We run cleaning contracts in shops, clinics and warehouses, with our own machines and our own repair bench. Night staff are scarce, so we need an autonomous floor scrubber robot that washes and dries hard floors in one pass.

1. Quantity: 1,000 a year.
2. Stowed size at most 650 mm wide, 700 mm long and 950 mm high. It must turn round in an 850 mm aisle.
3. At most 75 kg without water, for van loading.
4. It carries 21 litres of clean water, and takes back all that a full fill lays down.
5. It scrubs at least 330 mm wide, with at least 6 kg on the floor. Floors are not swept first. The floor must be left dry in curves too.
6. Speed up to 1 m/s, with transfer ramps up to 5%. It must stop before a stair edge.
7. Three hours' work on a charge, and recharging unattended at its dock within three hours.
8. One person must be able to move it without power, with up to 150 N on a grip 950 to 1,250 mm high. A stop button must stop driving and scrubbing at once.
9. People nearby must see from several metres that it is awake and which way it faces.
10. Cleaners remove the scrubbing and drying tools and the debris without tools, and empty the dirty water into a floor drain. One person changes the battery within ten minutes.
11. It works indoors among water, detergent and grit, and is wiped and rinsed daily.
12. A mid-priced product. We pay for repairs, so wearing parts must be cheap and within reach.

The maker is a medium-sized equipment builder with machining, welding, sheet-metal and assembly shops. Its suppliers cover castings, forgings, plastics, rubber, extrusions, springs, printed parts, coatings and electronics.

# The design

**Turning in the aisle**

The aisle sets the layout. I put two driven wheels on one axle and two casters ahead, so the robot turns about the middle of its axle. The nose reaches 445 mm from that point. The squeegee's tip rollers reach about 306 mm at the worst swing. A half turn therefore needs about 750 mm, taken off centre. A steered front wheel could turn as tightly, but adds a steering drive in the crowded nose.

Full, the robot weighs about 87 kg. On a 5% ramp it needs 43 N for the slope, about 17 N for rolling and 87 N to accelerate at 1 m/s². That is 147 N, or 4.6 N·m a wheel at 62.5 mm radius. I buy 5 inch hub motors rated at 6 N·m. Their spring brakes give 8 N·m each, 256 N together, and a lever frees each one by hand.

**Scrubbing unswept floors**

A 330 mm disc takes 330 mm of length and only pushes grit about. A roller with its hood, drip bar and hopper takes 183 mm, and throws the grit into the hopper. I choose a roller 85 mm in diameter and 366 mm long.

The deck rests on the floor with about 55 N. A spring adds 18 N: it is 122 mm long free and 85.5 mm fitted, at 0.49 N/mm. That makes 7.4 kg. With friction of 0.3 the roller needs 73 × 0.3 × 0.0425 = 0.9 N·m. A 120 W motor through a 12 to 36 tooth belt gives 1.3 N·m at 833 rpm.

A single arm 120 mm long would tilt the deck by 14° in a 30 mm lift, and the hopper with it. Four equal links keep it level. Raised, deck and spring pull 88 N on a 400 N self-locking actuator, limited to 140 N. Its lower clevis is slotted, so on the floor the deck floats 10 mm up and down. The squeegee uses the same links and actuator.

The roller touches the floor 192 mm ahead of the axle. When the robot spins, its ends reach 265 mm from the centre and the rear blade's tips about 294 mm, so the scrubbed circle stays inside the blade. The outer water jets also drip at 294 mm, right at the tips, so the controller pauses the pump while the robot spins. In wider curves the squeegee swings freely by 20° each way. Four magnets hold it and two cones locate it, so it comes off by hand. I estimate that it also drops off at 50 N on one tip, before its hanger bends. That needs a test.

**Water up, water down**

A bladder would let both waters share one tank, but it wears and is hard to rinse. Two rigid tanks fit one behind the other, so I use those. The clean tank's inner section is about 0.063 m² and averages 342 mm wide, which makes 21.6 litres. I estimate that the waste tank's float shuts at 24.8 litres.

Twenty-one litres over three hours is 0.12 l/min, so a 0.5 l/min pump is pulsed. The 8 kPa blower can hold up 0.8 m of solid water, and the riser's elbow crests 0.68 m above the floor. Dirty water falls through a lift-out basket. A hose with a cock, clipped up the back, lets down to a floor drain.

The suction hose must follow lift and swing. One of fixed length would bow too sharply in the rear bay, so I use a stretch hose with both cuffs bent 30° towards each other.

**A wet, serviceable frame**

Detergent decides the metal: 304 stainless sheet. The 3 mm base plate has folded rims, and two bulkheads hold the battery low between them. The left rim is cut down to let the battery out, so a welded 25 × 8 mm sill takes over there. I estimate at most 130 MPa in the frame below the handle posts with a full tank and 150 N on the handle, against a yield of 215.

The blower takes 180 W; roller 80, electronics 39, wheels 10 and small loads 15 W take another 180 at 80% efficiency. At 360 W, 40 Ah of iron phosphate cells would hold 1,024 Wh and last only 2.8 hours, and the bay can't grow between the bulkheads and under the lidar's slot. So I take nickel-based lithium cells, which fit 50 Ah into the same case: 1,260 Wh at 25.2 V, for 3.5 hours. They burn more readily, so the pack is bought certified to IEC 62619. Lead-acid at 35 Wh/kg would weigh 36 kg instead of about 8.4 kg, and break the 75 kg limit.

At 1,000 a year I keep sheet parts on laser and press brake, without stamping dies. The shells are injection-moulded in PC-ABS and the tanks rotationally moulded. The deck hood is one extrusion, which forms hood, hopper tunnel, drip channel and screw ports in a single section. The squeegee body is a gravity die casting.

**Seeing and being seen**

A lidar on top would look over pallets and low trolleys. I hang it in a slot at the waist, about 290 mm up. Six depth cameras and the sonars fill in the rest. Two drop sensors meet the floor 770 mm ahead of the casters. From 1 m/s the robot runs 100 mm in 0.1 s of delay and 500 mm braking at 1 m/s², so it stops in 600 mm. Behind a smoked window, 25 × 19 lit dots form eyes, and a light strip runs round the front and sides.

Each contact of the stop button feeds one of two contactors in series. One welded contactor cannot keep the motors alive, and the brakes set when power goes.

**Held by hand**

The handle hangs behind the body and locks raised with its grip about 1,095 mm up. There a 150 N horizontal pull acts 293 mm above the hinge: 44 N·m, or 2.6 kN on a locking pin at 17 mm radius. The left ear takes all of it, so it is 12 mm plate. I estimate 170 MPa in it, and about 200 if the 150 N act square to the handle. 304 yields at 215, which would leave a margin of only about 1.06, so the ears are duplex stainless 2205. It yields at 450 MPa, for a margin of 2.2.

The posts behind the ears are 6 mm sheet. At 4 mm the left one would see about 150 MPa across its section; at 6 mm it sees about 100, and more at the edges of its dowel holes. Sheet of that thickness also takes the threads for ears, hinges and console.

**Leads, assembly and repair**

The harness runs past the battery's end and up through the waist. It parts at two sockets under the console, so lid, console and shell each come off without unthreading a lead. Deck and squeegee carrier are built on the bench and hung under the base plate. Then come wheels, bulkheads, electronics, lower skins, tanks, face, upper shell, handle and lid. The battery goes in from the left, behind a door with two screws. Roller and hopper slide out on the right, behind a door with one hand knob.

**Against the brief**

- Quantity: not shown yet; 1,000 a year is about four a working day, for which shop hours and supplier capacity are to be confirmed.
- Size: met, at 590 × 637 × 825 mm within 650 × 700 × 950. Aisle: met, about 750 mm needed of 850.
- Mass: the parts add up to about 66 kg dry; to be weighed with the scanner.
- Clean water: met as drawn, 21.6 litres against 21, and 21.0 if the tank is moulded 1% small. Walls 0.8 mm too thick take another 0.4 litres and miss it: the moulder must hold their mean, or the tank must grow. Recovery: 24.8 litres estimated, to be tested.
- Scrubbed width: met, 366 mm against 330. Pressure: 7.4 kg, to be tested. Debris pick-up and drying in curves: to be tested.
- Speed: met, 1 m/s at 153 rpm, on dry tyres. Ramp: met on torque, 4.6 of 6 N·m; grip is to be tested.
- Stair edge: 600 mm against 770 mm from 1 m/s, which takes a friction of 0.21; to be tested. The tyres run on the floor that the roller has just wetted, so the controller keeps the robot to 0.6 m/s while it scrubs, and for 20 m after that or after a start, until they dry. It cleans less floor an hour, which the buyer has yet to accept, but 710 mm remain for braking, which takes a quarter of that friction; the 20 m are to be tested too.
- Run time: a new pack meets it by the sum, 1,260 Wh at 360 W for 3.5 hours from full to empty; to be tested, with the squeegee's drag and the brake coils. Three hours take 1,080 Wh, so a pack that has lost 14% must be replaced. Charging: 50 Ah at 20 A is two and a half hours plus the final taper, to be tested, as is docking unattended.
- Moving by hand: grip height met, 1,095 mm within 950 to 1,250. Of the 150 N, a full robot takes 60 N on a 5% ramp, and 22 N more with the roller down; the squeegee's drag and handle strength to be tested. Stop button: the circuit cuts drive and roller. The brakes then need 0.34 s from 1 m/s if the tyres grip, which is to be tested.
- Visibility: to be tested.
- Tool-free removal: met, by one hand knob and the squeegee's magnets. Floor drain: met, by a hose from a tank floor 333 mm up. Battery change in ten minutes: to be tested.
- Water, detergent and rinsing: to be tested.
- Price and repair cost: not costed; both are due before release. Wearing parts: roller and squeegee come off by hand, and six screws hold each blade.

Some weak spots remain. At the ends of its swing the suction hose bends on only about two diameters and brushes its slot, so its life must be agreed with the supplier. The bumper gives only 5 mm, so it protects only at a crawl. At speed, the protection of people is missed: it takes a safety-rated scanner in the lidar's place that opens the contactors itself, and its fit and price have to be worked out. The clean tank's feed hose is crimped, and must be cut to take that tank out; a reusable clip has to be found.

Two open points that the model below doesn't show yet:

- Scanner: no release without it.
- Dock: still to be designed, with its charger.

design.py (build123d, millimetres) builds the pieces and their assembly, and ends with product, the parts list, where each made piece names the folder of its shop programs. Its other words: bodies: what moves as one, the first standing still; joins: how the copies of a body hold; joints: a tree, each at 0 in the pose drawn; stops: copies that meet at the end of a range; loops: pins that close a linkage; couples: gears, screws, belts and cables; rolls: how it runs on the floor; springs: their two ends; cables: drawn only; order: each copy with the way it comes from, and how far; show: about six seconds of the product at work; along: threaded on before the wire is fixed; carries: the load of its use; yearly: how many are made in a year; spec: the ratings, loads, sizes and flows of such a product; drives: what moves each axis; tools: tool points with their payload. Part 1 of 6:

FILE: design.py
"""Autonomous floor scrubber: hub-motor drive, roller deck, trailing squeegee, two tanks, a lidar waist and a dot-matrix face."""

import math
from functools import cache

from build123d import *

# The origin is on the floor under the drive axle; the robot drives toward -y. Deck down, squeegee up, handle hanging.

# ---- Skin. A plan is the half outline at one height, front to rear: (x, y, corner radius).
WALL = 3.5  # the three large shells
THIN = 3  # band, skirt, lid and window
COVER = 2.5  # small covers
SKIRT = [(22, [(74, -439, 200), (150, -418, 90), (226, -348, 14), (226, -200, 14)]),
         (137, [(72, -428, 200), (144, -408, 90), (218, -342, 14), (218, -200, 14)])]
SKIRT_END = [(-320, 140), (-324, 100), (-335, 72), (-339, 20)]
SKIRT_MOUNT, SKIRT_GIVE = (10, 15), 5  # the rubber mounts that the skirt hangs on, and how far it gives
SKIRT_LEDGE = [(70, -394, 30), (153, -375, 4), (153, -355, 4), (200, -313, 0), (200, -300, 0)]  # stands clear of beam and switches by more than the give
BAND = [(141, [(70, -419, 200), (140, -401, 90), (213, -336, 10), (213, -100, 10)]),
        (182, [(70, -420, 200), (140.4, -401.9, 90), (214, -336.4, 10), (214, -100, 10)])]
BAND_END, BAND_SEAM = [(-158, 141), (-177, 182)], 183.5
BAND_LEDGE = [(-230, -440), (230, -440), (230, -348), (152, -348, 6), (146, -370, 6), (60, -394, 20), (-60, -394, 20), (-146, -370, 6), (-152, -348, 6), (-230, -348)]
LOWER = [(110, [(70, -421, 200), (141, -403, 90), (214, -337, 10), (214, 122, 14)]),
         (185, [(70, -418, 200), (140, -400, 90), (212, -336, 10), (212, 120, 14)]),
         (255, [(70, -394, 200), (178, -379, 30), (203, -361, 10), (205, 118, 14)]),
         (270, [(60, -350, 100), (140, -300, 30), (190, -220, 10), (196, 114, 14)])]
WAIST = [(262, [(25, -226, 8), (191, -47, 12), (191, 110, 12)]),
         (313, [(24, -225, 8), (190, -46.5, 12), (190, 109, 12)])]
WAIST_WAYS = [[(22, -220, 4), (72, -167, 8), (72, -132, 8)], [(160, -36, 8), (160, 28, 8), (181, 44, 8), (181, 105, 4)]]
ARCH = [(62, 100), (61, 111, 4), (24, 137, 20), (0, 141, 20)]
FLARE = [[(218, 0, 110), (216, 0, 182), (214.5, -177, 141)],
         [(216, 0, 182), (214, -150, 179), (208, 0, 190)],
         [(216, 34, 174), (216, 0, 182), (208, 2, 190)],
         [(216, 34, 174), (218, 72, 118), (208, 41, 179)]]
BACK_DOOR = [(211.5, 100), (209, 185), (202, 253), (197.5, 260)]  # half the outline of the rear opening, in x and z
SEAM = 0.5
NOSE_SEAM, NOSE_ROOF = [(-317.5, 150), (-363.5, 280)], [(174, -450, 0), (168, -232, 10)]  # the front cover parts along the corners, and on the roof
# A gutter runs under the roof's seam, and falls forward to two spouts, whose tubes lead wash-down water through the base plate
GUTTER_W, GUTTER_T, GUTTER_Z, GUTTER_FALL, GUTTER_END = 8, 2.5, 260, 7, -347
GUTTER_SPOUT, SPOUT_D, SPOUT_L, GUTTER_TUBE_D = (166.5, -340, 228), 9, 17, 12
BATTERY_DOOR = [(-192, 120), (26, 120), (24, 260, 8), (-190, 260, 8)]  # in the left side
BELT = [(313, [(110, -352, 60), (180, -340, 10), (194, 114, 14)]),
        (322, [(132, -385, 60), (200, -372, 10), (203, 124, 14)]),
        (395, [(134, -392, 60), (207, -377, 10), (209, 146, 14)])]
STRIP_Z, STRIP_T, STRIP_W, STRIP_END = BELT[-1][0], 8, 15, 98
RIB_X, RIB_Y = 195, (-290, -90, 60)  # the ribs whose tongues locate the light strip
UPPER = [(STRIP_Z + STRIP_T, [(156, -385), (209, -377), (209, 142)]),
         (727, [(142, -379), (187, -334), (187, 96)])]
TOP_Z, UPPER_R, SHOULDER_R = UPPER[-1][0], 10, 50
SHOULDER = [[(187, -270, 705), (187, 40, 717), (150, -270, 727)],
            [(191, -341, 672), (143, -379, 716), (189, -288, 704)],
            [(188, 40, 718), (190, 102, 686), (166, 96, 727)]]
CREASE = dict(top=(187, -127, 727), knee=(199.1, -112, 549), foot=(209, -362, 403), deep=(184, -340, 680))
BACK_LEAN = math.degrees(math.atan2(UPPER[0][1][2][1] - UPPER[1][1][2][1], TOP_Z - UPPER[0][0]))
# The spine cover on the shell's back: its half outline, and its crest as (up the back, out from it), both about its middle
SPINE_Z, SPINE = 555, [(54, -148, 10), (76, 50, 60), (76, 146, 10)]
SPINE_FLAP = [(0, 102, 4), (13, 110, 4), (13, 138, 4)]  # half a shallow recess
SPINE_CREST = [(-160, 9), (-15, 22, 12), (25, 44, 12), (56, 44, 12), (76, 30, 12), (160, 30)]
FACE = dict(foot=149, head=138, top=704, r=12)
LID = [(TOP_Z, [(140, -365, 10), (140, 27, 10)]), (800, [(138, -348, 10), (138, 25, 10)])]
LID_FLAT, LID_PEAK, LID_SLOPE = 738, (-349, 792), 13
NOSE = [(TOP_Z, [(57, -401, 8), (104, -357, 8), (104, -300, 8)]), (800, [(55, -372, 8), (91, -342, 8), (91, -300, 8)])]
NOSE_CHIN = [(-402, 736), (-366, TOP_Z)]
SCREEN = (190, 130, -240)  # the touchscreen's opening and its middle in y

# ---- Face
CROWN_R, FACE_Y, FACE_LEAN = 1900, -390, 1  # the window's curve, its foot in the middle, and its lean
FRAME_Y, FRAME_T, FRAME_HALF, SPACER = -347, 2, 138, 28  # the steel frame behind the window
DOT, DOT_D, COLUMNS, ROWS, DOTS_Z = 10, 7, 25, 19, 528  # the eyes are lit dots of this matrix
MATRIX = (272, 190, 6)  # the board's width and height, and how far it stands off the frame
PCB = 1.6
MASK_GAP, MASK_T = 5, 1.5
CAMERA, CAMERA_Z = (78, 18), (686, 638)
DIMPLE_AT, DIMPLE_D = (38, 661), 6
OVAL, OVAL_AT = (56, 30), (91, 671)
BAND_Z, LOW_CAMERA, SONAR_PAIR, SONAR = 160, (46, 16), (48, 15), (20, 10)
LIDAR_Y, LIDAR_Z = -311, 274

# ---- Chassis
SHEET = 3
BASE_Z, BASE_HALF, BASE_RIM = 138, 205, 182
BASE_TOP = BASE_Z + SHEET
BASE_PLAN = [(66, -413, 20), (138, -395, 20), (196, -342, 6), (196, -328, 0), (210, -328, 0), (210, 110, 0)]
BULKHEAD_Y, BULKHEAD_SHOULDER = (-166, 0), 258  # the outer faces, with the battery between them
TRAY_Z, TRAY_HALF = 326, 193
TRAY_TOP = TRAY_Z + SHEET
PILLAR, PILLAR_AT = 16, (132, 92)
BATTERY, BATTERY_X, BATTERY_Z = (364, 157, 106), 10, 151
BATTERY_Y, BATTERY_PLUG, BATTERY_PLUG_Z = sum(BULKHEAD_Y) / 2, (34, 18, 11), 166  # the pack slides onto this plug with its far end
RUNNER_W, RUNNER_L, RUNNER_PITCH = 12, 336, (300, 90)
SILL_X, SILL_Y, SILL_T = (173, 198), (-235, 40), 8  # a welded bar takes over from the rim, where that is cut down for the battery
DOOR_TAB_X, DOOR_TAB_Z, DOOR_TAB = 200, 215, 22  # the bulkheads' tabs for the battery door
NOSE_POST_AT, NOSE_POST_TOP, NOSE_POST_MITRE = (100, -348), 252, 45  # the front cover is screwed to the mitred ends of two posts
WHEEL_D, WHEEL_X, AXLE_D, AXLE_FLAT = 125, (150, 196), 15, 6
AXLE_Z = WHEEL_D / 2
BLOCK_X, BLOCK_Y = (100, 134), (-28, 44)
BRAKE_D, BRAKE_L, BRAKE_PIVOT, BRAKE_LEVER, BRAKE_THROW = 60, 15, 37, 76, 20  # on the motor's inner face, with its release lever
ANTI_TIP_AT, ANTI_TIP_GAP = (140, 84), 15.5  # two small wheels behind the axle clear a 15 step, and land at a tilt of 11 degrees
HUB_CAP = (103, 80, 214)  # flange, crown, outer face
CASTER_AT, CASTER_D, CASTER_H, CASTER_TRAIL, CASTER_HOLES, BEAM_T = (80, -335), 75, 100, 22, 46, 4

# ---- Both lifts are parallelograms of the same link, each raised by the same actuator. Its pin pulls at the top of a slot, and
# runs on to the slot's middle once the load is on the floor, so that deck and squeegee float 10 up and down
FLOAT = 10
LIFT, LINK, LINK_W, LINK_T, PIN_D = 30, 120, 18, 4, 8
RUN = math.sqrt(LINK ** 2 - (LIFT / 2) ** 2)
DECK_PIVOT_Z, WIPER_PIVOT_Z = (82, 110), (82, 104)  # on the chassis
DECK_PIVOT_Y, DECK_LINK_X = 31, 96
WIPER_PIVOT_Y, WIPER_LINK_X = -50, 39
LINK_GAP = 4  # from a link's middle to the face it is pinned to
CLEVIS_PIN, CLEVIS_BORE, CLEVIS_GAP, CLEVIS_HOLES, RAM_Z = 26, 6.3, 20, 28, 298
SLOT_TOP = 12 + 2 * FLOAT

# ---- Deck
BRUSH_D, BRUSH_L, BRUSH_Y = 85, 366, -192
BRUSH_Z = BRUSH_D / 2
DECK_X, HOOD_R, HOOD_T, HOOD_PAD_Z = 185, 47, 3, 96
ROOF_Z, ROOF_T, DECK_REAR = 48.5, 8, -76  # over the hopper
HOPPER_KEY, HOPPER_GRIP = 5, 22  # a bevel in the tunnel's rear corner lets the hopper in one way only; a T at the door's end pulls it out
HOPPER_SLOT, HOPPER_DRAINS = (3, 12), [(40 * k - 130, y) for k in range(8) for y in (-128, -102)]  # over holes in the tunnel's floor; they pass 4 l/min, and keep the debris
BRUSH_MOTOR, BRUSH_MOTOR_D, BRUSH_MOTOR_L = (-100.5, 78), 57, 75  # on a 320-5M belt
TEETH, BELT_PITCH, BELT_X, BELT_TAKE_UP = (12, 36), 5, (193, 202), 2
SPRING_Y, SPRING_D, SPRING_WIRE, SPRING_COILS, SPRING_FREE = -95, 26, 1.6, 8, 122  # adds 18 N to the deck's 55 N, for 7.4 kg on the brush
KNOB_AT, KNOB_D, KNOB_H = (-139, 66), 35, 15
PORTS = [(-237, 71), (-157, 83), (-72.5, 28)]  # the hood's screw ports
DRIP_AT, DRIP_D, DRIP_INLET_X = (-250, 52), 12, 24
DOOR = [(-70, 20, 6), (-70, 107, 6), (-183, 107, 30), (-268, 99, 10), (-268, 22, 6)]
DOOR_X, DOOR_STEP, DOOR_BOSS_R = (193, 203), -159, 35

# ---- Squeegee: each blade face is an arc, given by its middle in y and its tip
WIPER_REAR, WIPER_FRONT = (191, 291, 62), (165, 285, 52)
BLADE_T, STRAP_T = 3, 1.5
WIPER_Z = dict(edge=LIFT, body=44, tip=56, channel=65, eave=66, top=72)
WIPER_STEP_X, SPIGOT_Y, SPIGOT_H = 262, 178, 28
ROLLER_AT, ROLLER_D = (280, 64), 30  # the rollers stand 3 or more proud of the tips, ahead and outward, through the whole swing
STRIP_SHORT = 8  # blades and straps end so far short of the tips
SWING_Y, SWING, SWING_STOP_R = -10, 20, 62
ARM_Z, ARM_T = 74, 5
CARRIER = (35, -24, 84, 80, 127.8)  # half width, front, rear, bottom, top
WIPER_RAM_Y, WIPER_WHEEL_AT, WIPER_WHEEL_D = 50, (56, 96), 30
BLADE_BEND, TRAILER_Z = 3, 68  # the blades bend this far before the small castors, which are set on their studs, carry the squeegee

# ---- Tanks and air
TANK_WALL, TANK_Z, TANK_TOP = 4, TRAY_TOP + 4, 711
# Each tank's neck passes up through a socket in the shell, which holds it upright. As moulded, a tank is 1% off: 3.9 in height, and 1 at each end of the neck. The neck may
# rise or fall so far in the socket, and has NECK_PLAY all round. The collar rides on the tank's routed opening, so neither changes its squeeze.
NECK, NECK_Y, NECK_TOP, NECK_RIM = (196, 120), (-48, -238), 724, 7
NECK_PLAY, SOCKET_FOOT = 3, TANK_TOP + 5
HATCH, HATCH_WALL, HATCH_KERB = NECK_RIM + NECK_PLAY, 2.2, 3  # each socket's wall runs on above the shell's top as a kerb
# Three flutes and three floor ribs stiffen the waste tank against the blower's 8 kPa; one flute runs across the clean tank's front.
WASTE = [(TANK_Z, [(60, -141, 12), (72, -125, 8), (92, -125, 8), (104, -141, 12), (187, -141, 16), (187, 4, 16), (153, 30, 12), (153, 121, 16), (26, 121, 12), (12, 103, 8)]),
         (TANK_TOP, [(60, -137, 12), (72, -121, 8), (92, -121, 8), (104, -137, 12), (178, -137, 16), (178, 0, 16), (149, 26, 12), (149, 91, 16), (26, 91, 12), (12, 73, 8)])]
FLOOR_RIB, FLOOR_RIBS = (20, 24), [(-114, -114, 100), (0, -120, 82), (84, -104, 100)]  # width and height; x, front and rear: water drains past their ends
CLEAN = [(-146, TANK_Z, 16), (-142, 520, 2000), (-147, TANK_TOP, 16), (-330, TANK_TOP, 16), (-333, 564, 12), (-318, 550, 8), (-318, 530, 8), (-334, 516, 12),
         (-336, 392, 16), (-277, 380, 10), (-275, TANK_Z, 16)]
CLEAN_HALF = (186, 165)
PIPE_D, PIPE_WALL, RISER_AT, STANDPIPE_AT = 32, 1.5, (45, 52), (-76, 52)
RISER_Z, STANDPIPE_Z, ELBOW = (297, 658), (260, 680), (26, 48)  # the elbow's rise and reach
# The suction hose runs straight from riser to spigot: its two cuffs are bent alike, and point at each other.
CUFF_D, CUFF_SOCKET, CUFF_R, CUFF_BEND, CUFF_LEG, CUFF_TURN = 40, 22, 22, 30, 14, math.degrees(math.atan2(RISER_AT[0], SPIGOT_Y - RISER_AT[1]))
HOSE_SLOT, HOSE_RELIEF = (-42, 76, 236), 10  # the sides and top of its slot in the rear panel, and how far the base plate's edge is cut back there
DRAIN_AT, OUTLET_AT, PROBE_AT = (122, 24), (41, -184), [(-70, -85), (-100, -220)]
BREATHER_AT, BREATHER_D = (-135, NECK_Y[1]), 12
# The float rises against a seat that faces down: it shuts the suction at 24.8 l, with the water still under seat and spout.
FLOAT_D, SEAT_D, CAGE_DEPTH, FLOAT_REACH, FLOAT_TURN = 34, 26, 64, 70, 10
# The dump hose leaves under the rear panel and is stowed up the shell's back; let down, it empties the tank into a floor drain or a low sink.
DUMP_X, DUMP_Z, DUMP_OFF, DUMP_TAIL, DRAIN_HOLE, HOLDER_Z, COCK_Z = 172, 160, 24, 95, 27, 560, 636
# The clean water runs through a hose over the battery into the rear bay, where strainer, pump and valve stand, clear of the boards. The strainer's bowl hangs under the base plate:
# it screws off by hand, and its cock empties the tank in 4 minutes.
FEED_D, FEED_BORE, FEED_Z, FEED_R, OUTLET_HOLE, OUTLET_TAIL = 16, 12, 278, 25, 18, 20
FEED_GAP = (30, 304)  # the front bulkhead's neck is open beyond this x, up to this z: fingers reach the hose from the battery bay, and no edge comes near it
STRAINER_AT, STRAINER_PORT_X, STRAINER_H, STRAINER_NECK, BOWL_COCK_Z = (90, 84, BASE_TOP), 10, 16, 18, -36
WATER_X, WATER_Y, TUBE_D = STRAINER_AT[0] - STRAINER_PORT_X, 18, 8  # the line through pump and valve
DRIP_RING_Z = 321  # a ring on each pipe throws a grommet's leak into the drip tray
BLOWER_Z, BLOWER_TURN, BLOWER_OUTLET = BASE_TOP + 12, -25, (-64, -26, 84)

# ---- Handle and console
HINGE = (103, 801)
TOWER_X, TOWER_R = (162, 186), 24
TOWER = [(72, 690, 0), (107, 690, 0), (108, 749, 20), (138.5, 825, TOWER_R), (80, 825, TOWER_R), (73, 760, 20)]
TOWER_SEAMS, TOWER_RIBS, CONSOLE_STEP = (743, 758), range(706, 741, 6), 1
HUB_X, HUB_D, DISC_T = (110, 160), 46, 1.5
EAR_X, EAR_R, EAR_BORE, POST_T, HANDLE_EAR_T = HUB_X[1] + DISC_T, 20, 10.1, 6, 12
EAR_FACE = EAR_X + HANDLE_EAR_T
POST_Y, TONGUE_Y, TONGUE_TOP = (32, 87), (68, 92), 774  # each post's tongue rises through the shell, and takes an ear
HANDLE_X, HANDLE_L, HANDLE_D, HANDLE_WALL, HANDLE_R = 134, 350, 25, 1.5, 55
HANDLE_HANG, HANDLE_SWING, HANDLE_STOP_R, STOP_D = 12, 135, 16, 8
# An indexing plunger in the left ear locks the handle, hanging or raised. A pull of 150 N on the raised grip is 44 N m: 2.6 kN on the pin, and 170 MPa in the ear, or about 200 if the pull is square to the handle; the ear yields at 450
LATCH_R, LATCH_ANGLE, LATCH_PIN, LATCH_THREAD, LATCH_BITE, LATCH_STROKE, LATCH_KNOB = 17, 290, 6, 10, 5, 6, 15
LATCH_AT = Vector(*HINGE) + Vector(LATCH_R, 0).rotate(Axis.Z, LATCH_ANGLE)
CONSOLE = dict(half=155, front=58, rear=(93, 82), top=778.5, mid_half=107, mid_top=796, mid_rear=140)  # the wings end a finger's 12 short of the hanging handle
STOP_AT, KEY_AT = (0, 110), (-46, 105)
LIGHT_BAR, LIGHT_BAR_Z = (180, 12, 4), 742
LID_HINGE, HINGE_PLATE_T, STRIKE_T = (110, 29, 746), 2, 1.5


# ---- Sketches and features that several pieces share
SIDE = Plane.YZ  # sketch axes y, z; normal +x
FRONT = Plane.XZ  # sketch axes x, z; normal -y
TOP = Plane.XY
UP, DOWN = (Align.CENTER, Align.CENTER, Align.MIN), (Align.CENTER, Align.CENTER, Align.MAX)
X, Y, Z = Vector(1, 0, 0), Vector(0, 1, 0), Vector(0, 0, 1)
CLEARANCE = {3: 3.4, 4: 4.5, 5: 5.5, 6: 6.6, 8: 9}
PITCH = {3: 0.5, 4: 0.7, 5: 0.8, 6: 1, 8: 1.25}
CLINCH_HOLE, STANDOFF_HOLE = {4: 5.4, 5: 6.4, 6: 8.7}, {3: 4.2, 4: 7.1}  # for self-clinching nuts and standoffs
GROMMET_HOLE = 38  # for a 32 mm pipe's grommet
DRAFT = math.tan(math.radians(1))


def rounded(corners):
    """A closed wire through corners (u, v, radius) in the XY plane."""
    points, ends, edges = [Vector(c[0], c[1]) for c in corners], [], []
    for k, here in enumerate(points):
        back, on = (points[k - 1] - here).normalized(), (points[(k + 1) % len(points)] - here).normalized()
        r, half = corners[k][2] if len(corners[k]) > 2 else 0, math.acos(max(back.dot(on), -1)) / 2
        middle = here + (back + on).normalized() * (r / math.sin(half) - r) if r else here
        ends.append((here + back * (r / math.tan(half)), middle, here + on * (r / math.tan(half))))
    for k, (start, middle, end) in enumerate(ends):
        if (end - start).length > 1e-6:
            edges.append(Edge.make_three_point_arc(start, middle, end))
        if (ends[(k + 1) % len(ends)][0] - end).length > 1e-6:
            edges.append(Edge.make_line(end, ends[(k + 1) % len(ends)][0]))
    return Wire(edges)


def inset_by(corners, inset):
    """The corners of an anticlockwise outline, moved inward."""
    points, out = [Vector(c[0], c[1]) for c in corners], []
    for k, here in enumerate(points):
        a, b = (here - points[k - 1]).normalized(), (points[(k + 1) % len(points)] - here).normalized()
        shift = Vector(-a.Y - b.Y, a.X + b.X) * (inset / (1 + a.dot(b)))
        r = corners[k][2] if len(corners[k]) > 2 else 0
        out.append((here.X + shift.X, here.Y + shift.Y, max(r - math.copysign(1, a.cross(b).Z) * inset, 1) if r else 0))
    return out


def both_sides(half):
    return [*half, *[(-c[0], *c[1:]) for c in reversed(half) if c[0]]]


def oblong(u0, v0, u1, v1, r=0):
    return [(u0, v0, r), (u1, v0, r), (u1, v1, r), (u0, v1, r)]


def centred(width, height, r=0, u=0, v=0):
    return oblong(u - width / 2, v - height / 2, u + width / 2, v + height / 2, r)


def stadium(width, height, u=0, v=0):
    return centred(width, height, min(width, height) / 2, u, v)


def folded(path, t, r=None):
    """The section of a sheet of thickness t, whose left face follows the path, with bends of inner radius r."""
    points, r, left, right = [Vector(*p) for p in path], r or t, [], []
    for k, here in enumerate(points):
        a = (here - points[k - 1] if k else points[1] - here).normalized()
        b = (points[k + 1] - here).normalized() if k < len(points) - 1 else a
        turn, across = a.cross(b).Z, here + Vector(a.Y + b.Y, -a.X - b.X) * (t / (1 + a.dot(b)))
        left.append((here.X, here.Y, 0 if abs(turn) < 1e-6 else r + t * (turn < 0)))
        right.append((across.X, across.Y, 0 if abs(turn) < 1e-6 else r + t * (turn > 0)))
    return right + left[::-1]


def plan_at(levels, z):
    """The half outline at height z, between or beyond the given plans."""
    k = max([0] + [i for i in range(len(levels) - 1) if levels[i][0] <= z])
    (z0, low), (z1, high) = levels[k], levels[k + 1]
    return [tuple(a + (b - a) * (z - z0) / (z1 - z0) for a, b in zip(p, q)) for p, q in zip(low, high)]


def hull(levels, inset=0, low=None, high=None, lift=None):
    """A faceted body through the plans, from low to high, inset all round; lift moves single plans up or down."""
    low, high = levels[0][0] if low is None else low, levels[-1][0] if high is None else high
    heights = [low, *[z for z, _ in levels[1:-1] if low < z < high], high]
    return Solid.make_loft([Pos(0, 0, z + (lift or {}).get(z, 0)) * rounded(inset_by(both_sides(plan_at(levels, z)), inset)) for z in heights], ruled=True)


def facet(points, inset=0, side=1):
    """The plane through three points of the skin; its normal points out of the robot."""
    a, b, c = (Vector(side * x, y, z) for x, y, z in points)
    normal = (b - a).cross(c - a).normalized()
    normal *= math.copysign(1, normal.dot(Vector(a.X, a.Y + 130, 0)))
    return Plane(a - normal * inset, z_dir=normal)


def prism(plane, corners, start, end):
    return Solid.extrude(plane.offset(start) * Face(rounded(corners)), plane.z_dir * (end - start))


def tapered(plane, corners, start, end, draft=1):
    """An anticlockwise outline at start, which narrows by the draft angle on its way to end."""
    narrow = inset_by(corners, abs(end - start) * math.tan(math.radians(draft)))
    return Solid.make_loft([plane.offset(start) * rounded(corners), plane.offset(end) * rounded(narrow)], ruled=True)


def pad(plane, corners, start, end, mode=Mode.ADD):
    """Extrudes an outline on the plane from start to end along its normal."""
    extrude(plane.offset(start) * Face(rounded(corners)), amount=end - start, dir=plane.z_dir, mode=mode)


def cut_out(plane, corners, start, end):
    pad(plane, corners, start, end, Mode.SUBTRACT)


def trim_to(plane, corners, start, end):
    pad(plane, corners, start, end, Mode.INTERSECT)


def turned(profile, mode=Mode.ADD):
    """Revolves an outline of (radius, z) about the z axis."""
    revolve(FRONT * Face(rounded(profile)), Axis.Z, mode=mode)


def spots(points, way=Z):
    """Places whose z axis points out of the work, the way a screw's head does."""
    return [Plane(p, z_dir=way).location for p in points]


def pairs(*points):
    return [(side * x, y, z) for x, y, z in points for side in (-1, 1)]


def outward(*points):
    """A left and a right place for each point, facing away from the middle."""
    return [Plane((side * x, y, z), x_dir=Y, z_dir=X * side).location for x, y, z in points for side in (-1, 1)]


def ring(radius, count, start=0):
    return [(radius * math.cos(a := math.radians(start + 360 * k / count)), radius * math.sin(a)) for k in range(count)]


def sunk(places, depth):
    return [p * Pos(0, 0, -depth) for p in places]


def flipped(places, depth=0):
    """The same places seen from the other side of the work, depth further in."""
    return [p * Pos(0, 0, -depth) * Rot(180, 0, 0) for p in places]


def holes(places, d, depth, above=1):
    with Locations(*sunk(places, -above)):
        Cylinder(d / 2, depth + above, align=DOWN, mode=Mode.SUBTRACT)


def tapped(places, size, depth):
    """Blind threads, drilled three pitches deeper."""
    holes(places, size, depth, 0)
    holes(places, round(size - PITCH[size] + 0.001, 1), depth + 3 * PITCH[size], 0)


def posts(places, d, height, mode=Mode.ADD):
    with Locations(*places):
        Cylinder(d / 2, height, align=UP, mode=mode)


def bosses(places, d, height, mode=Mode.ADD):
    """Drafted bosses, d across at their tips, which lie at the places."""
    with Locations(*places):
        Cone(d / 2 + height * DRAFT, d / 2, height, align=DOWN, mode=mode)


def well(place, d, depth):
    """A drafted recess for a screw's head, whose floor lies at the place."""
    return place * Solid.make_cone(d / 2, d / 2 + depth * DRAFT, depth)


def neck(grow, y=0):
    """The outline of a tank's opening, grown all round."""
    return stadium(NECK[0] + 2 * grow, NECK[1] + 2 * grow, 0, y)


def round_the_neck(section):
    """Carries a section of (distance outside the opening, z) round a tank's opening."""
    half, face = (NECK[0] - NECK[1]) / 2, Face(rounded([(NECK[1] / 2 + c[0], *c[1:]) for c in section]))
    for side in (1, -1):
        start = Plane((-side * half, 0, 0), x_dir=Y * side, z_dir=X * side) * face
        extrude(start, amount=2 * half, dir=X * side)
        revolve(start, Axis((-side * half, 0, 0), Z), 180)


def on_back(x, z):
    """A plane on the upper shell's back; its y axis points up the slope."""
    y = UPPER[0][1][2][1] - (z - UPPER[0][0]) * math.tan(math.radians(BACK_LEAN))
    return Plane((x, y, z), x_dir=-X, z_dir=Y.rotate(Axis.X, BACK_LEAN))


def on_band(x, y, heading):
    """A plane on the band's outer face; heading is 0 at the front and 90 at the robot's left side."""
    a, lean = math.radians(heading), math.atan(1 / (BAND[1][0] - BAND[0][0]))
    normal = Vector(math.sin(a) * math.cos(lean), -math.cos(a) * math.cos(lean), -math.sin(lean))
    return Plane((x, y, BAND_Z), x_dir=(math.cos(a), math.sin(a), 0), z_dir=normal)


(BAND_NOSE, BAND_CHEEK, BAND_CORNER, _) = plan_at(BAND, BAND_Z)
CHEEK = math.degrees(math.atan2(BAND_CORNER[1] - BAND_CHEEK[1], BAND_CORNER[0] - BAND_CHEEK[0]))
CHEEK_AT = Vector(*BAND_CORNER[:2]) - Vector(math.cos(math.radians(CHEEK)), math.sin(math.radians(CHEEK))) * 24
LOW_CAMERA_AT = on_band(0, BAND_NOSE[1], 0)
SONAR_AT = [on_band(s * CHEEK_AT.X, CHEEK_AT.Y, s * CHEEK) for s in (-1, 1)]
SONAR_PAIR_AT = [on_band(s * BAND_CORNER[0], -276, s * 90) for s in (-1, 1)]
LOW_CAMERA_SCREWS = [LOW_CAMERA_AT.location * Pos(x, 0) for x in (-36, 36)]
BAND_SCREWS = outward((plan_at(BAND, 171)[2][0] + 0.1, -224, 171))
SKIRT_SCREWS = spots(pairs((60, -405, BASE_TOP + THIN), (166, -361, BASE_TOP + THIN)))
SKIRT_SEATS = sunk(SKIRT_SCREWS, THIN + SHEET + SKIRT_MOUNT[1])
WAIST_SCREWS = spots(pairs((112, -92, TRAY_TOP), (174, 8, TRAY_TOP)))
BLOCK_MID = sum(BLOCK_X) / 2
BLOCK_SCREWS = spots(pairs((BLOCK_MID, 28, BASE_TOP)))
BULKHEAD_BOLTS = spots(pairs((BLOCK_MID, -17, BASE_TOP + SHEET)))
BULKHEAD_SCREWS = spots(pairs((60, -181, BASE_TOP + SHEET), (150, -181, BASE_TOP + SHEET)))
CAP_T, CAP_BOLT_Y = 6, 17
AXLE_BOLTS = spots(pairs(*[(BLOCK_MID, y, AXLE_Z - AXLE_FLAT - CAP_T) for y in (-CAP_BOLT_Y, CAP_BOLT_Y)]), -Z)
BEAM_SCREWS = spots(pairs(*[(135, CASTER_AT[1] + dy, BASE_TOP) for dy in (-17, 17)]))
CASTER_SCREWS = spots(pairs(*[(CASTER_AT[0] + dx, CASTER_AT[1] + dy, CASTER_H - 2.5) for dx, dy in ring(CASTER_HOLES / math.sqrt(2), 4, 45)]), -Z)
HANGER_SCREWS = spots(pairs((19, WIPER_PIVOT_Y, BASE_TOP)))
PILLAR_SCREWS = spots(pairs((*PILLAR_AT, BASE_Z)), -Z)
PILLAR_TOP_SCREWS = spots(pairs((*PILLAR_AT, TRAY_TOP)))
TRAY_SCREWS = spots(pairs((90, -17, TRAY_TOP), (40, -150, TRAY_TOP)))
POST_SCREWS = spots(pairs((173, 41, TRAY_TOP + POST_T), (173, 78, TRAY_TOP + POST_T)))
NOSE_POST_SCREWS, NOSE_POST_WAY = spots(pairs((*NOSE_POST_AT, BASE_Z)), -Z), Z.rotate(Axis.X, NOSE_POST_MITRE)
COVER_SCREWS = sunk(spots(pairs((*NOSE_POST_AT, NOSE_POST_TOP)), NOSE_POST_WAY), -COVER)
BATTERY_DOOR_SCREWS = spots([(DOOR_TAB_X + COVER, y, DOOR_TAB_Z) for y in (BULKHEAD_Y[0] - 13, BULKHEAD_Y[1] + 13)], X)
BATTERY_STOPS = spots([(BATTERY_X - (BATTERY[0] + STANDOFF_HOLE[4]) / 2, y, BASE_Z) for y in (-130, -44)])
TANK_STOPS = spots(pairs((130, -280.2, TRAY_Z)))
FRAME_SCREWS = spots(pairs((100, -361, TRAY_TOP + FRAME_T)))
SHELL_SCREWS = spots(pairs((110, -333, TOP_Z + STRIKE_T)))
EAR_ROW_AT, EAR_ROW_PITCH, EAR_DOWEL = (84, 735), 11, 6  # two dowels take each ear's moment into its post, and two screws between them hold it on
EAR_ROW = [(EAR_FACE, EAR_ROW_AT[0], EAR_ROW_AT[1] + k * EAR_ROW_PITCH) for k in range(4)]
EAR_DOWELS, EAR_SCREWS = outward(EAR_ROW[0], EAR_ROW[3]), outward(*EAR_ROW[1:3])
CONSOLE_SCREWS, CONSOLE_SPACER = spots(pairs((80, 76, CONSOLE["mid_top"]))), 70
CONSOLE_FEET = sunk(CONSOLE_SCREWS, COVER + CONSOLE_SPACER)
HINGE_SCREWS = spots(pairs(*[(LID_HINGE[0] + dx, 45, TOP_Z + 12) for dx in (-13, 13)]))
LID_SCREWS = spots(pairs(*[(LID_HINGE[0] + dx, 2, LID_FLAT - THIN - HINGE_PLATE_T) for dx in (-13, 13)]), -Z)
HARNESS_Y, WAY_D = 74, (16, 11)  # holes for cables
# The upper harness parts under the console: two sockets stand on the handle posts, in a kerbed opening of the shell, and take the plugs of console, lid and rear camera.
TOP_SOCKET_AT, TOP_SOCKET, TOP_SOCKET_HOLES = [Pos(*p) for p in pairs((42, HARNESS_Y, TOP_Z - WALL))], (28, 16, 16), 38
HARNESS_WAY, HARNESS_KERB, LID_WAY_X = centred(136, 20, 4, 0, HARNESS_Y), 4, 76
SPINE_AT, SPINE_SCREWS = on_back(0, SPINE_Z).location, spots([*pairs((32, -85, THIN)), (0, 92, THIN)])
SPINE_SEATS, SPINE_WAY = [SPINE_AT * p for p in sunk(SPINE_SCREWS, THIN)], [SPINE_AT * Pos(-56, 4)]  # the rear camera's plug passes this hole before its split bush goes in
SPINE_FACET = [Vector(0, *c[:2]) for c in SPINE_CREST[1:3]]
REAR_CAMERA_AT = Plane((SPINE_FACET[0] + SPINE_FACET[1]) / 2, x_dir=X, z_dir=X.cross(SPINE_FACET[1] - SPINE_FACET[0]))  # in the spine; it looks 20 degrees down, for dock and feet
REAR_CAMERA_SCREWS = [REAR_CAMERA_AT.location * Pos(x, 0) for x in (-36, 36)]
HOLDER_AT = on_back(DUMP_X, HOLDER_Z).location
DRAIN_COCK_AT = on_back(DUMP_X, COCK_Z).offset(DUMP_OFF).location * Rot(-90, 0, 0)
CONSOLE_LEAN = math.degrees(math.atan2(3, CONSOLE["mid_top"] - TOP_Z))
LIGHT_BAR_AT = Plane((0, CONSOLE["mid_rear"] - (LIGHT_BAR_Z - TOP_Z) * math.tan(math.radians(CONSOLE_LEAN)), LIGHT_BAR_Z), x_dir=X, z_dir=Y.rotate(Axis.X, CONSOLE_LEAN)).location
LIGHT_BAR_WAY = [LIGHT_BAR_AT * Pos(-70, 0)]
WINDOW_SCREWS = spots(pairs((126, FRAME_Y - SPACER - 4, 692), (126, FRAME_Y - SPACER - 4, 418)), -Y)
MATRIX_Y = FRAME_Y - MATRIX[2]
MASK_Y = MATRIX_Y - PCB - MASK_GAP
MATRIX_HOLES = (130, 75)
MATRIX_SCREWS = spots(pairs(*[(MATRIX_HOLES[0], MASK_Y - MASK_T, DOTS_Z + dz * MATRIX_HOLES[1]) for dz in (-1, 1)]), -Y)
CAMERA_AT = [Plane((0, FRAME_Y, z), x_dir=X, z_dir=-Y).location for z in CAMERA_Z]
OVAL_CAMERA_AT = [Plane((s * OVAL_AT[0], FRAME_Y, OVAL_AT[1]), x_dir=X, z_dir=-Y).location for s in (-1, 1)]
CAMERA_HOLES = 36
CAMERA_SCREWS = [p * Pos(s * CAMERA_HOLES / 2, 0, -FRAME_T) * Rot(180, 0, 0) for p in CAMERA_AT + OVAL_CAMERA_AT for s in (-1, 1)]
PANEL_Y, PANEL_DEPTH = 117, 6
PANEL_SCREWS = spots(pairs(*[(PILLAR_AT[0], PILLAR_AT[1] + PILLAR / 2 + COVER, z) for z in (165, 228)]), Y)
CHARGER_X, CHARGER_Z = -84, 178
CHARGER_AT = spots([(CHARGER_X, PANEL_Y, CHARGER_Z)], Y)[0]
CHARGER_SCREWS = spots([(CHARGER_X + dx, PANEL_Y - COVER, CHARGER_Z) for dx in (-28, 28)], -Y)
SCREEN_AT = Plane((0, SCREEN[2], LID_PEAK[1] - (SCREEN[2] - LID_PEAK[0]) * math.tan(math.radians(LID_SLOPE))), x_dir=X, z_dir=Z.rotate(Axis.X, -LID_SLOPE))
SCREEN_HOLES = [(sx * (SCREEN[0] / 2 + 7), sy * (SCREEN[1] / 2 - 10)) for sx in (-1, 1) for sy in (-1, 1)]
SCREEN_SCREWS = [SCREEN_AT.location * Pos(*p, -THIN) * Rot(180, 0, 0) for p in SCREEN_HOLES]
LID_LEAN = math.degrees(math.atan2(LID[1][1][0][1] - LID[0][1][0][1], LID[1][0] - LID[0][0]))
CATCH_SCREWS = [Plane(p, x_dir=X, z_dir=(-Y).rotate(Axis.X, -LID_LEAN)).location for p in pairs((110, plan_at(LID, 743)[0][1], 743))]
NOSE_LEAN = math.degrees(math.atan2(NOSE[1][1][0][1] - NOSE[0][1][0][1], NOSE[1][0] - NOSE[0][0]))
SPEAKER_AT = Plane((0, plan_at(NOSE, 765)[0][1], 765), x_dir=X, z_dir=(-Y).rotate(Axis.X, -NOSE_LEAN))
SPEAKER_PORT, SPEAKER_PORT_X = (16, 5), 16

# Bought units that stand on the chassis: middle, and the pitch of their screws in x and y
UNITS = {"Wheel driver": ((0, -335, BASE_TOP), (140, 60)), "Computer": ((104, -231, BASE_TOP), (116, 50)), "Battery plug": ((-187, BATTERY_Y, BASE_TOP), (14, 56)),
         "Lidar": ((0, LIDAR_Y, TRAY_TOP), (72, 44)), "Pump": ((WATER_X, BULKHEAD_Y[1], 226), (40, 30)), "Water valve": ((WATER_X, BULKHEAD_Y[1], 166), (30, 20))}
UNIT_AT = {name: Plane(at, x_dir=-X, z_dir=Y).location if at[1] == BULKHEAD_Y[1] else Pos(*at) for name, (at, _) in UNITS.items()}  # pump and valve hang on the rear bulkhead
EAR_T = 3
# USB Type-C: the plug's shell, and the largest body that the standard allows it. The computer's eight sockets face the front cover, in two staggered rows.
USB_SHELL, USB_PLUG, COMPUTER = (8.3, 2.5, 6.5), (12.3, 6.5, 24), (104, 66, 26)
PLUG_GRIP = 0.02  # a side, for the spring contacts and latches that hold a plug in its socket
USB_SOCKETS = [Plane((10 * k - 35, -COMPUTER[1] / 2, 9 + 11 * (k % 2)), x_dir=X, z_dir=-Y).location for k in range(8)]
COMPUTER_SOCKETS = {name: (-COMPUTER[0] / 2 - 3, 13 * k - 13, 16) for k, name in enumerate(("supply", "lidar", "control"))}
TOP_USB_SOCKETS = [Pos(x, 0, TOP_SOCKET[2]) * Rot(0, 0, 90) for x in (-7.5, 7.5)]
POWER_BOARD, POWER_AT, FUSE_PEG = (140, 96), (-122, -248, BASE_TOP + 7), (28.6, 35.25)
CONTROL_BOARD, CONTROL_AT = (120, 62), Plane((120, BULKHEAD_Y[0] - 7, 217), x_dir=X, z_dir=-Y).location
POWER_SOCKETS = {"battery": (52, 27), "wheels": (52, 0), "brush": (-36, 8), "blower": (-54, 8), "stop": (-58, -16), "key": (-58, -28), "control": (56, -17), "computer": (56, -26), "face": (56, -36),
                 "contactors": (4, 25), "coils": (-60.5, -6)}
CONTROL_SOCKETS = {"supply": (-42, 25), "deck lift": (-26, 25), "squeegee lift": (-11, 25), "pump": (2, 25), "valve": (11, 25), "blower": (24, 25), "brush": (38, 25),
                   **{f"sonar {k + 1}": (12 * k - 43, -25) for k in range(4)}, "drop 1": (5, -25), "drop 2": (15, -25), "bumper 1": (24, -25), "bumper 2": (32, -25), "handle": (43, -25),
                   "wheels": (-54, 7), "computer": (-54, -7), "level 1": (54, 7), "level 2": (54, -7), "contactors": (44, -5)}
FACE_SOCKETS = {"supply": (-60, -75), "tape": (-89, -75), "data": (80, -75)}
BRUSH_DRIVER_AT, BRUSH_DRIVER_HOLES = (-135, BULKHEAD_Y[0], 214), 86
CONTACTOR_AT, CONTACTOR, CONTACTOR_HOLES, STUD_X = [(-53, BULKHEAD_Y[0], z) for z in (203, 238)], (44, 32, 30), 56, 11


def corners_of(pitch):
    return sorted({(sx * pitch[0] / 2, sy * pitch[1] / 2) for sx in (-1, 1) for sy in (-1, 1)})


def unit_screws(*names):
    return [UNIT_AT[n] * Pos(*p, EAR_T) for n in names for p in corners_of(UNITS[n][1])]


def board_holes(size):
    return corners_of((size[0] - 10, size[1] - 10))


BASE_UNIT_SCREWS, TRAY_UNIT_SCREWS, WATER_UNIT_SCREWS = unit_screws("Wheel driver", "Computer", "Battery plug"), unit_screws("Lidar"), unit_screws("Pump", "Water valve")
TOP_SOCKET_SCREWS = [p * Pos(s * TOP_SOCKET_HOLES / 2, 0, EAR_T) for p in TOP_SOCKET_AT for s in (-1, 1)]
POWER_SCREWS = [Pos(*POWER_AT) * Pos(*p, PCB) for p in board_holes(POWER_BOARD)]
CONTROL_SCREWS = [CONTROL_AT * Pos(*p, PCB) for p in board_holes(CONTROL_BOARD)]
BRUSH_DRIVER_SCREWS = spots([Vector(*BRUSH_DRIVER_AT) + (s * BRUSH_DRIVER_HOLES / 2, -EAR_T, 0) for s in (-1, 1)], -Y)
CONTACTOR_SCREWS = spots([Vector(*at) + (s * CONTACTOR_HOLES / 2, -EAR_T, 0) for at in CONTACTOR_AT for s in (-1, 1)], -Y)
RUNNER_SINK = 1
RUNNER_SCREWS = spots([(dx, BATTERY_Y + dy, BATTERY_Z - RUNNER_SINK) for dx, dy in corners_of(RUNNER_PITCH)])
BLOWER_AT, BLOWER_FEET = Pos(*STANDPIPE_AT, BLOWER_Z) * Rot(0, 0, BLOWER_TURN), ring(24, 3, -90)
BLOWER_SCREWS = flipped([BLOWER_AT * Pos(*p) for p in BLOWER_FEET], BLOWER_Z - BASE_Z)
EXHAUST_ELBOW = BLOWER_AT * Plane(BLOWER_OUTLET, x_dir=Y, z_dir=-X).location * Rot(0, 0, 180)
SPOUT = (EXHAUST_ELBOW * Pos(0, -ELBOW[1], ELBOW[0])).position
EXHAUST_AT = Pos(SPOUT.X, SPOUT.Y, BASE_Z)  # the wet air leaves here, down through the base plate
FLOAT_AT = Pos(*STANDPIPE_AT, STANDPIPE_Z[1]) * Rot(0, 0, FLOAT_TURN)
SEAT_AT = FLOAT_AT * Pos(0, -FLOAT_REACH)
FLOAT_REST, FLOAT_SHUT = 2 + FLOAT_D / 2 - CAGE_DEPTH, -math.sqrt(FLOAT_D ** 2 - SEAT_D ** 2) / 2  # the ball's middle, from its seat
# The drop sensors look forward and down through the window, which passes infrared, and are turned out to the wheels' tracks. They meet the floor 770 ahead of the casters.
# From 1 m/s the robot stops in 600: 100 in 0.1 s of delay, and 500 at 1 m/s2, for which the tyres of the full robot need a friction of 0.21. Until they are dry, it keeps to 0.6 m/s.
FLOOR_SENSOR, FLOOR_SENSOR_TILT, FLOOR_SENSOR_TOE = (22, 16, 18), 48, 8
FLOOR_SENSOR_AT = [Plane(p, x_dir=X, z_dir=-Y).location * Rot(0, 0, s * FLOOR_SENSOR_TOE) for s, p in zip((-1, 1), pairs((100, FRAME_Y, 641)))]
FLOOR_SENSOR_HOLES = (-7, 7)
FLOOR_SENSOR_SCREWS = flipped([p * Pos(x, 0) for p in FLOOR_SENSOR_AT for x in FLOOR_SENSOR_HOLES], FRAME_T)
PLUNGER, PLUNGER_DROP, PLUNGER_GAP = 45, 13, 0.5


def bump_switch(a, b, along):
    """Under the base plate, with its plunger square to the skirt's wall between corners a and b, so far from a."""
    way = (Vector(*b[:2]) - Vector(*a[:2])).normalized()
    return Plane(Vector(*a[:2], BASE_Z) + way * along + Z.cross(way) * (THIN + PLUNGER_GAP + PLUNGER), x_dir=way, z_dir=Z).location


(BUMP_NOSE, BUMP_CHEEK, BUMP_CORNER, _) = plan_at(SKIRT, BASE_Z - PLUNGER_DROP)
BUMP_SWITCH_AT = [bump_switch((0, BUMP_NOSE[1]), BUMP_NOSE, 24 * s) for s in (-1, 1)]
BUMP_SWITCH_AT += [bump_switch((-BUMP_CORNER[0], BUMP_CORNER[1]), (-BUMP_CHEEK[0], BUMP_CHEEK[1]), 24), bump_switch(BUMP_CHEEK, BUMP_CORNER, math.dist(BUMP_CHEEK[:2], BUMP_CORNER[:2]) - 24)]
SENSOR_SCREWS = [p * Pos(dx, 0, SHEET) for p in BUMP_SWITCH_AT for dx in (-11, 11)]

# The lifts
DECK_PIVOTS = [(DECK_PIVOT_Y - RUN, z - LIFT / 2) for z in DECK_PIVOT_Z]
WIPER_PIVOTS = [(WIPER_PIVOT_Y + RUN, z + LIFT / 2) for z in WIPER_PIVOT_Z]

DECK_RAM = ((0, BULKHEAD_Y[0] - CLEVIS_PIN, RAM_Z), (0, BRUSH_Y, HOOD_PAD_Z + SLOT_TOP))
WIPER_RAM = ((0, BULKHEAD_Y[1] + CLEVIS_PIN, RAM_Z), (0, WIPER_RAM_Y, CARRIER[4] + SLOT_TOP))
CLEVIS_AT = [Plane(p, x_dir=X, z_dir=way).location for p, way in (((0, BULKHEAD_Y[0], RAM_Z), -Y), ((0, BULKHEAD_Y[1], RAM_Z), Y), ((0, BRUSH_Y, HOOD_PAD_Z), Z), ((0, WIPER_RAM_Y, CARRIER[4]), Z))]
CLEVIS_SCREWS = [p * Pos(0, s * CLEVIS_HOLES / 2, SHEET) for p in CLEVIS_AT for s in (-1, 1)]

# The deck and the squeegee
YOKE_SCREWS = spots(pairs((66, -104, ROOF_Z + LINK_T), (66, -86, ROOF_Z + LINK_T)))
SPRING_Z, SEAT_FLOOR = (ROOF_Z + LINK_T, BASE_Z), 4
SPRING_SEATS = spots([(0, SPRING_Y, SPRING_Z[0])]) + spots([(0, SPRING_Y, SPRING_Z[1])], -Z)
SIDE_X = DECK_X + SHEET
PORT_SCREWS = spots([(SIDE_X, *p) for p in (PORTS[0], PORTS[2], KNOB_AT)], X)
MOTOR_HOLES, HOUSING_HOLES = ring(20, 4, 45), ring(18, 3, 90)
MOTOR_SCREWS = spots([(SIDE_X, BRUSH_MOTOR[0] + dy, BRUSH_MOTOR[1] + dz) for dy, dz in MOTOR_HOLES], X)
HOUSING_SCREWS = spots([(SIDE_X, BRUSH_Y + dy, BRUSH_Z + dz) for dy, dz in HOUSING_HOLES], X)
GUARD_LUG = 3
GUARD_SCREWS = spots([(SIDE_X + GUARD_LUG, y, z) for y, z in ((-198, 84), (-128, 28))], X)
DOOR_SCREWS = spots([(-DECK_X, y, z) for y, z in ((-128, 94), (-90, 62))], X)
HUB_CAP_HOLES = ring(46, 3, 90)
WIPER_MAGNETS = spots(pairs((62, 128, ARM_Z), (62, 173, ARM_Z)))
# Two 90 degree cones locate the squeegee under its magnets. They bear 350 N of even drag; 50 N at one tip ride them out of their seats, and the squeegee drops off.
PEG_D, PEG_H, PEG_GAP = 12, 3.5, 0.3
WIPER_PEGS = spots(pairs((36, 134, ARM_Z - PEG_GAP)))
PEG_SEATS, PEG_SEAT = flipped(WIPER_PEGS, -PEG_GAP), (5.5, PEG_D - 2 * PEG_GAP + 0.2)  # the hole, and its countersink
SWING_STOP = spots([(0, SWING_Y + SWING_STOP_R, CARRIER[3])], -Z)


# ---- Skin
@cache
def upper_body(inset=0):
    with BuildPart() as body:
        add(hull(UPPER, inset, UPPER[0][0] - (2 if inset else 0), TOP_Z - inset))
        for points in SHOULDER:
            for side in (1, -1):
                split(bisect_by=facet(points, inset, side), keep=Keep.BOTTOM)
        shoulders = [body.faces().filter_by(facet(SHOULDER[0], inset, side))[0] for side in (1, -1)]
        fillet([e for face in shoulders for e in face.edges().sort_by(SortBy.LENGTH)[:2]], SHOULDER_R - inset)
        fillet([e for e in body.edges() if e.bounding_box().max.Z > UPPER[0][0] + 1], UPPER_R - inset)
        for side in (1, -1):
            scoop = prism(TOP, oblong(side * 200 - 40, -400, side * 200 + 40, -80), 390, 740)
            for crease in ("top", "foot"):
                scoop = scoop.split(facet([CREASE[crease], CREASE["knee"], CREASE["deep"]], inset, side), Keep.TOP)
            add(scoop, mode=Mode.SUBTRACT)
    return body.part


def face_outline(gap, foot):
    half = FACE["foot"] + (FACE["foot"] - FACE["head"]) * (UPPER[0][0] - foot) / (FACE["top"] - UPPER[0][0])
    return both_sides([(half - gap, foot, 0), (FACE["head"] - gap, FACE["top"] - gap, FACE["r"] - gap)])


def hatches():
    return [tapered(TOP, neck(HATCH, y), SOCKET_FOOT, TOP_Z + HATCH_KERB, 0.5) for y in NECK_Y]


def tongue_slots():
    return [tapered(TOP, centred(11, TONGUE_Y[1] - TONGUE_Y[0] + 2, 1, side * (EAR_X - 4.5), sum(TONGUE_Y) / 2), TOP_Z - 14, TOP_Z + 1) for side in (-1, 1)]


def harness_way():
    return tapered(TOP, HARNESS_WAY, TOP_Z - WALL, TOP_Z + HARNESS_KERB)


def lid_way(y, height, x=LID_WAY_X, half=5):
    """A notch in a rim, for the touchscreen's lead"""
    return prism(FRONT, [(x - half, TOP_Z - 2), (x + half, TOP_Z - 2), (x + half - 0.5, TOP_Z + height, 3), (x - half + 0.5, TOP_Z + height, 3)], -y - 5, -y + 5)


def upper_moulding():
    with BuildPart() as shell:
        add(upper_body())
        add(upper_body(WALL), mode=Mode.SUBTRACT)
        cut_out(FRONT, face_outline(0, STRIP_Z), 360, 400)
        for y in NECK_Y:  # the sockets for the tanks' necks
            add(tapered(TOP, neck(HATCH + HATCH_WALL, y), TOP_Z - WALL, SOCKET_FOOT))
            add(tapered(TOP, neck(HATCH + HATCH_WALL, y), TOP_Z, TOP_Z + HATCH_KERB))
        add(tapered(TOP, inset_by(HARNESS_WAY, -2), TOP_Z - 1, TOP_Z + HARNESS_KERB))
        add([*hatches(), *tongue_slots(), harness_way()], mode=Mode.SUBTRACT)
        holes(SHELL_SCREWS, CLEARANCE[4], 8)
        holes(sunk(CONSOLE_FEET, -WALL), 10, 6)
        holes(HINGE_SCREWS, CLEARANCE[5], 18)
    return shell.part


def make_upper_shell():
    with BuildPart() as shell:
        add(upper_moulding())
        holes([*SPINE_SEATS, HOLDER_AT], CLEARANCE[4], WALL + 1)
        holes(SPINE_WAY, WAY_D[0], WALL + 1)
    return shell.part


@cache
def spine_body(inset=0):
    """Along z out from the shell's back."""
    crest = inset_by([(SPINE_CREST[0][0], -20), (SPINE_CREST[-1][0], -20), *SPINE_CREST[::-1]], inset)
    body = tapered(TOP, inset_by(both_sides(SPINE), inset), -1 if inset else 0, 50, 3) & prism(SIDE, crest, -90, 90)
    rim = [e for f in body.faces() if f.normal_at().Z > 0.5 for e in f.edges()]
    return body.fillet(4.5 - inset, [e for e in rim if rim.count(e) == 1])


def spine_recesses():
    """The camera's window, the recess over it, and the wells for the screws' heads."""
    (_, y, z), slant = REAR_CAMERA_AT.origin - REAR_CAMERA_AT.z_dir * (THIN / 2), REAR_CAMERA_AT.z_dir
    window = centred(LOW_CAMERA[0] + 1, LOW_CAMERA[1] * slant.Z - THIN * slant.Y + 1, 6, 0, y)
    return [tapered(TOP, window, z - 8, 50, -1), tapered(TOP, both_sides(SPINE_FLAP), SPINE_CREST[-1][1] - 0.5, 50, -1), *[well(p, 9, 50) for p in SPINE_SCREWS]]


def spine_moulding():
    with BuildPart() as cover:
        add(spine_body())
        add(spine_body(THIN), mode=Mode.SUBTRACT)
        add([well(p, 14, 50) & spine_body(THIN / 2) for p in sunk(SPINE_SCREWS, THIN)])
        add(spine_recesses(), mode=Mode.SUBTRACT)
        holes(SPINE_SCREWS, CLEARANCE[4], THIN)
    return cover.part


def make_spine_cover():
    with BuildPart() as cover:
        add(spine_moulding())
        holes(REAR_CAMERA_SCREWS, CLEARANCE[3], 4)
    return cover.part


@cache
def lower_body(inset=0):
    foot = LOWER[0][0] - (2 if inset else 0)
    with BuildPart() as body:
        add(hull(LOWER, inset, foot, lift={LOWER[2][0]: -0.7 * inset, LOWER[3][0]: -inset}))
        add(hull(WAIST, inset, high=WAIST[-1][0] - inset))
        flare = prism(TOP, oblong(-230, -240, 230, 100), foot, 200)
        for points in FLARE:
            for side in (1, -1):
                flare = flare.split(facet(points, inset, side), Keep.BOTTOM)
        add(flare)
    return body.part


def lower_openings():
    """The wheel arches with the room for the band, and the opening for the rear panel."""
    edge = [(-450, 100), *ARCH, (BAND_END[0][0] + 1, BAND_END[0][1]), (BAND_END[1][0] + 1, BAND_SEAM), (-450, BAND_SEAM)]
    return [prism(SIDE, edge, -240, 240), prism(FRONT, both_sides(BACK_DOOR), -160, -100)]


def nose_roof(inset=0):
    return tapered(TOP, inset_by(both_sides(NOSE_ROOF), inset - 0.5), WAIST[-1][0] - 10, BAND_SEAM - 10)


def nose_regions(inset=0):
    """What belongs to the front cover."""
    front = inset_by([(-470, NOSE_SEAM[0][1]), *NOSE_SEAM, (-470, NOSE_SEAM[1][1])], inset)
    return [prism(SIDE, front, -240, 240), nose_roof(inset)]


def battery_door_region(inset=0):
    return tapered(SIDE, inset_by(BATTERY_DOOR, inset), 240, 195)


@cache
def lower_skin():
    """The shell that the lower body, its front cover and the battery door are cut from."""
    with BuildPart() as shell:
        add(lower_body())
        add(lower_body(WALL), mode=Mode.SUBTRACT)
        add(lower_openings(), mode=Mode.SUBTRACT)
    return shell.part


def front_cover_wells():
    return [well(p, 9, 30) for p in COVER_SCREWS]


def make_front_cover():
    """It guards the fuses, boards, drivers and computer, and comes off forward only when its two screws are out."""
    with BuildPart() as cover:
        add(lower_skin())
        add(Solid.fuse(*nose_regions(SEAM)), mode=Mode.INTERSECT)
        add([well(p, 13.5, 30) & lower_body(WALL / 2) for p in sunk(COVER_SCREWS, COVER)])
        add(front_cover_wells(), mode=Mode.SUBTRACT)
        holes(COVER_SCREWS, CLEARANCE[4], COVER)
    return cover.part


def battery_door_wells():
    return [well(p, 9, 10) for p in BATTERY_DOOR_SCREWS]
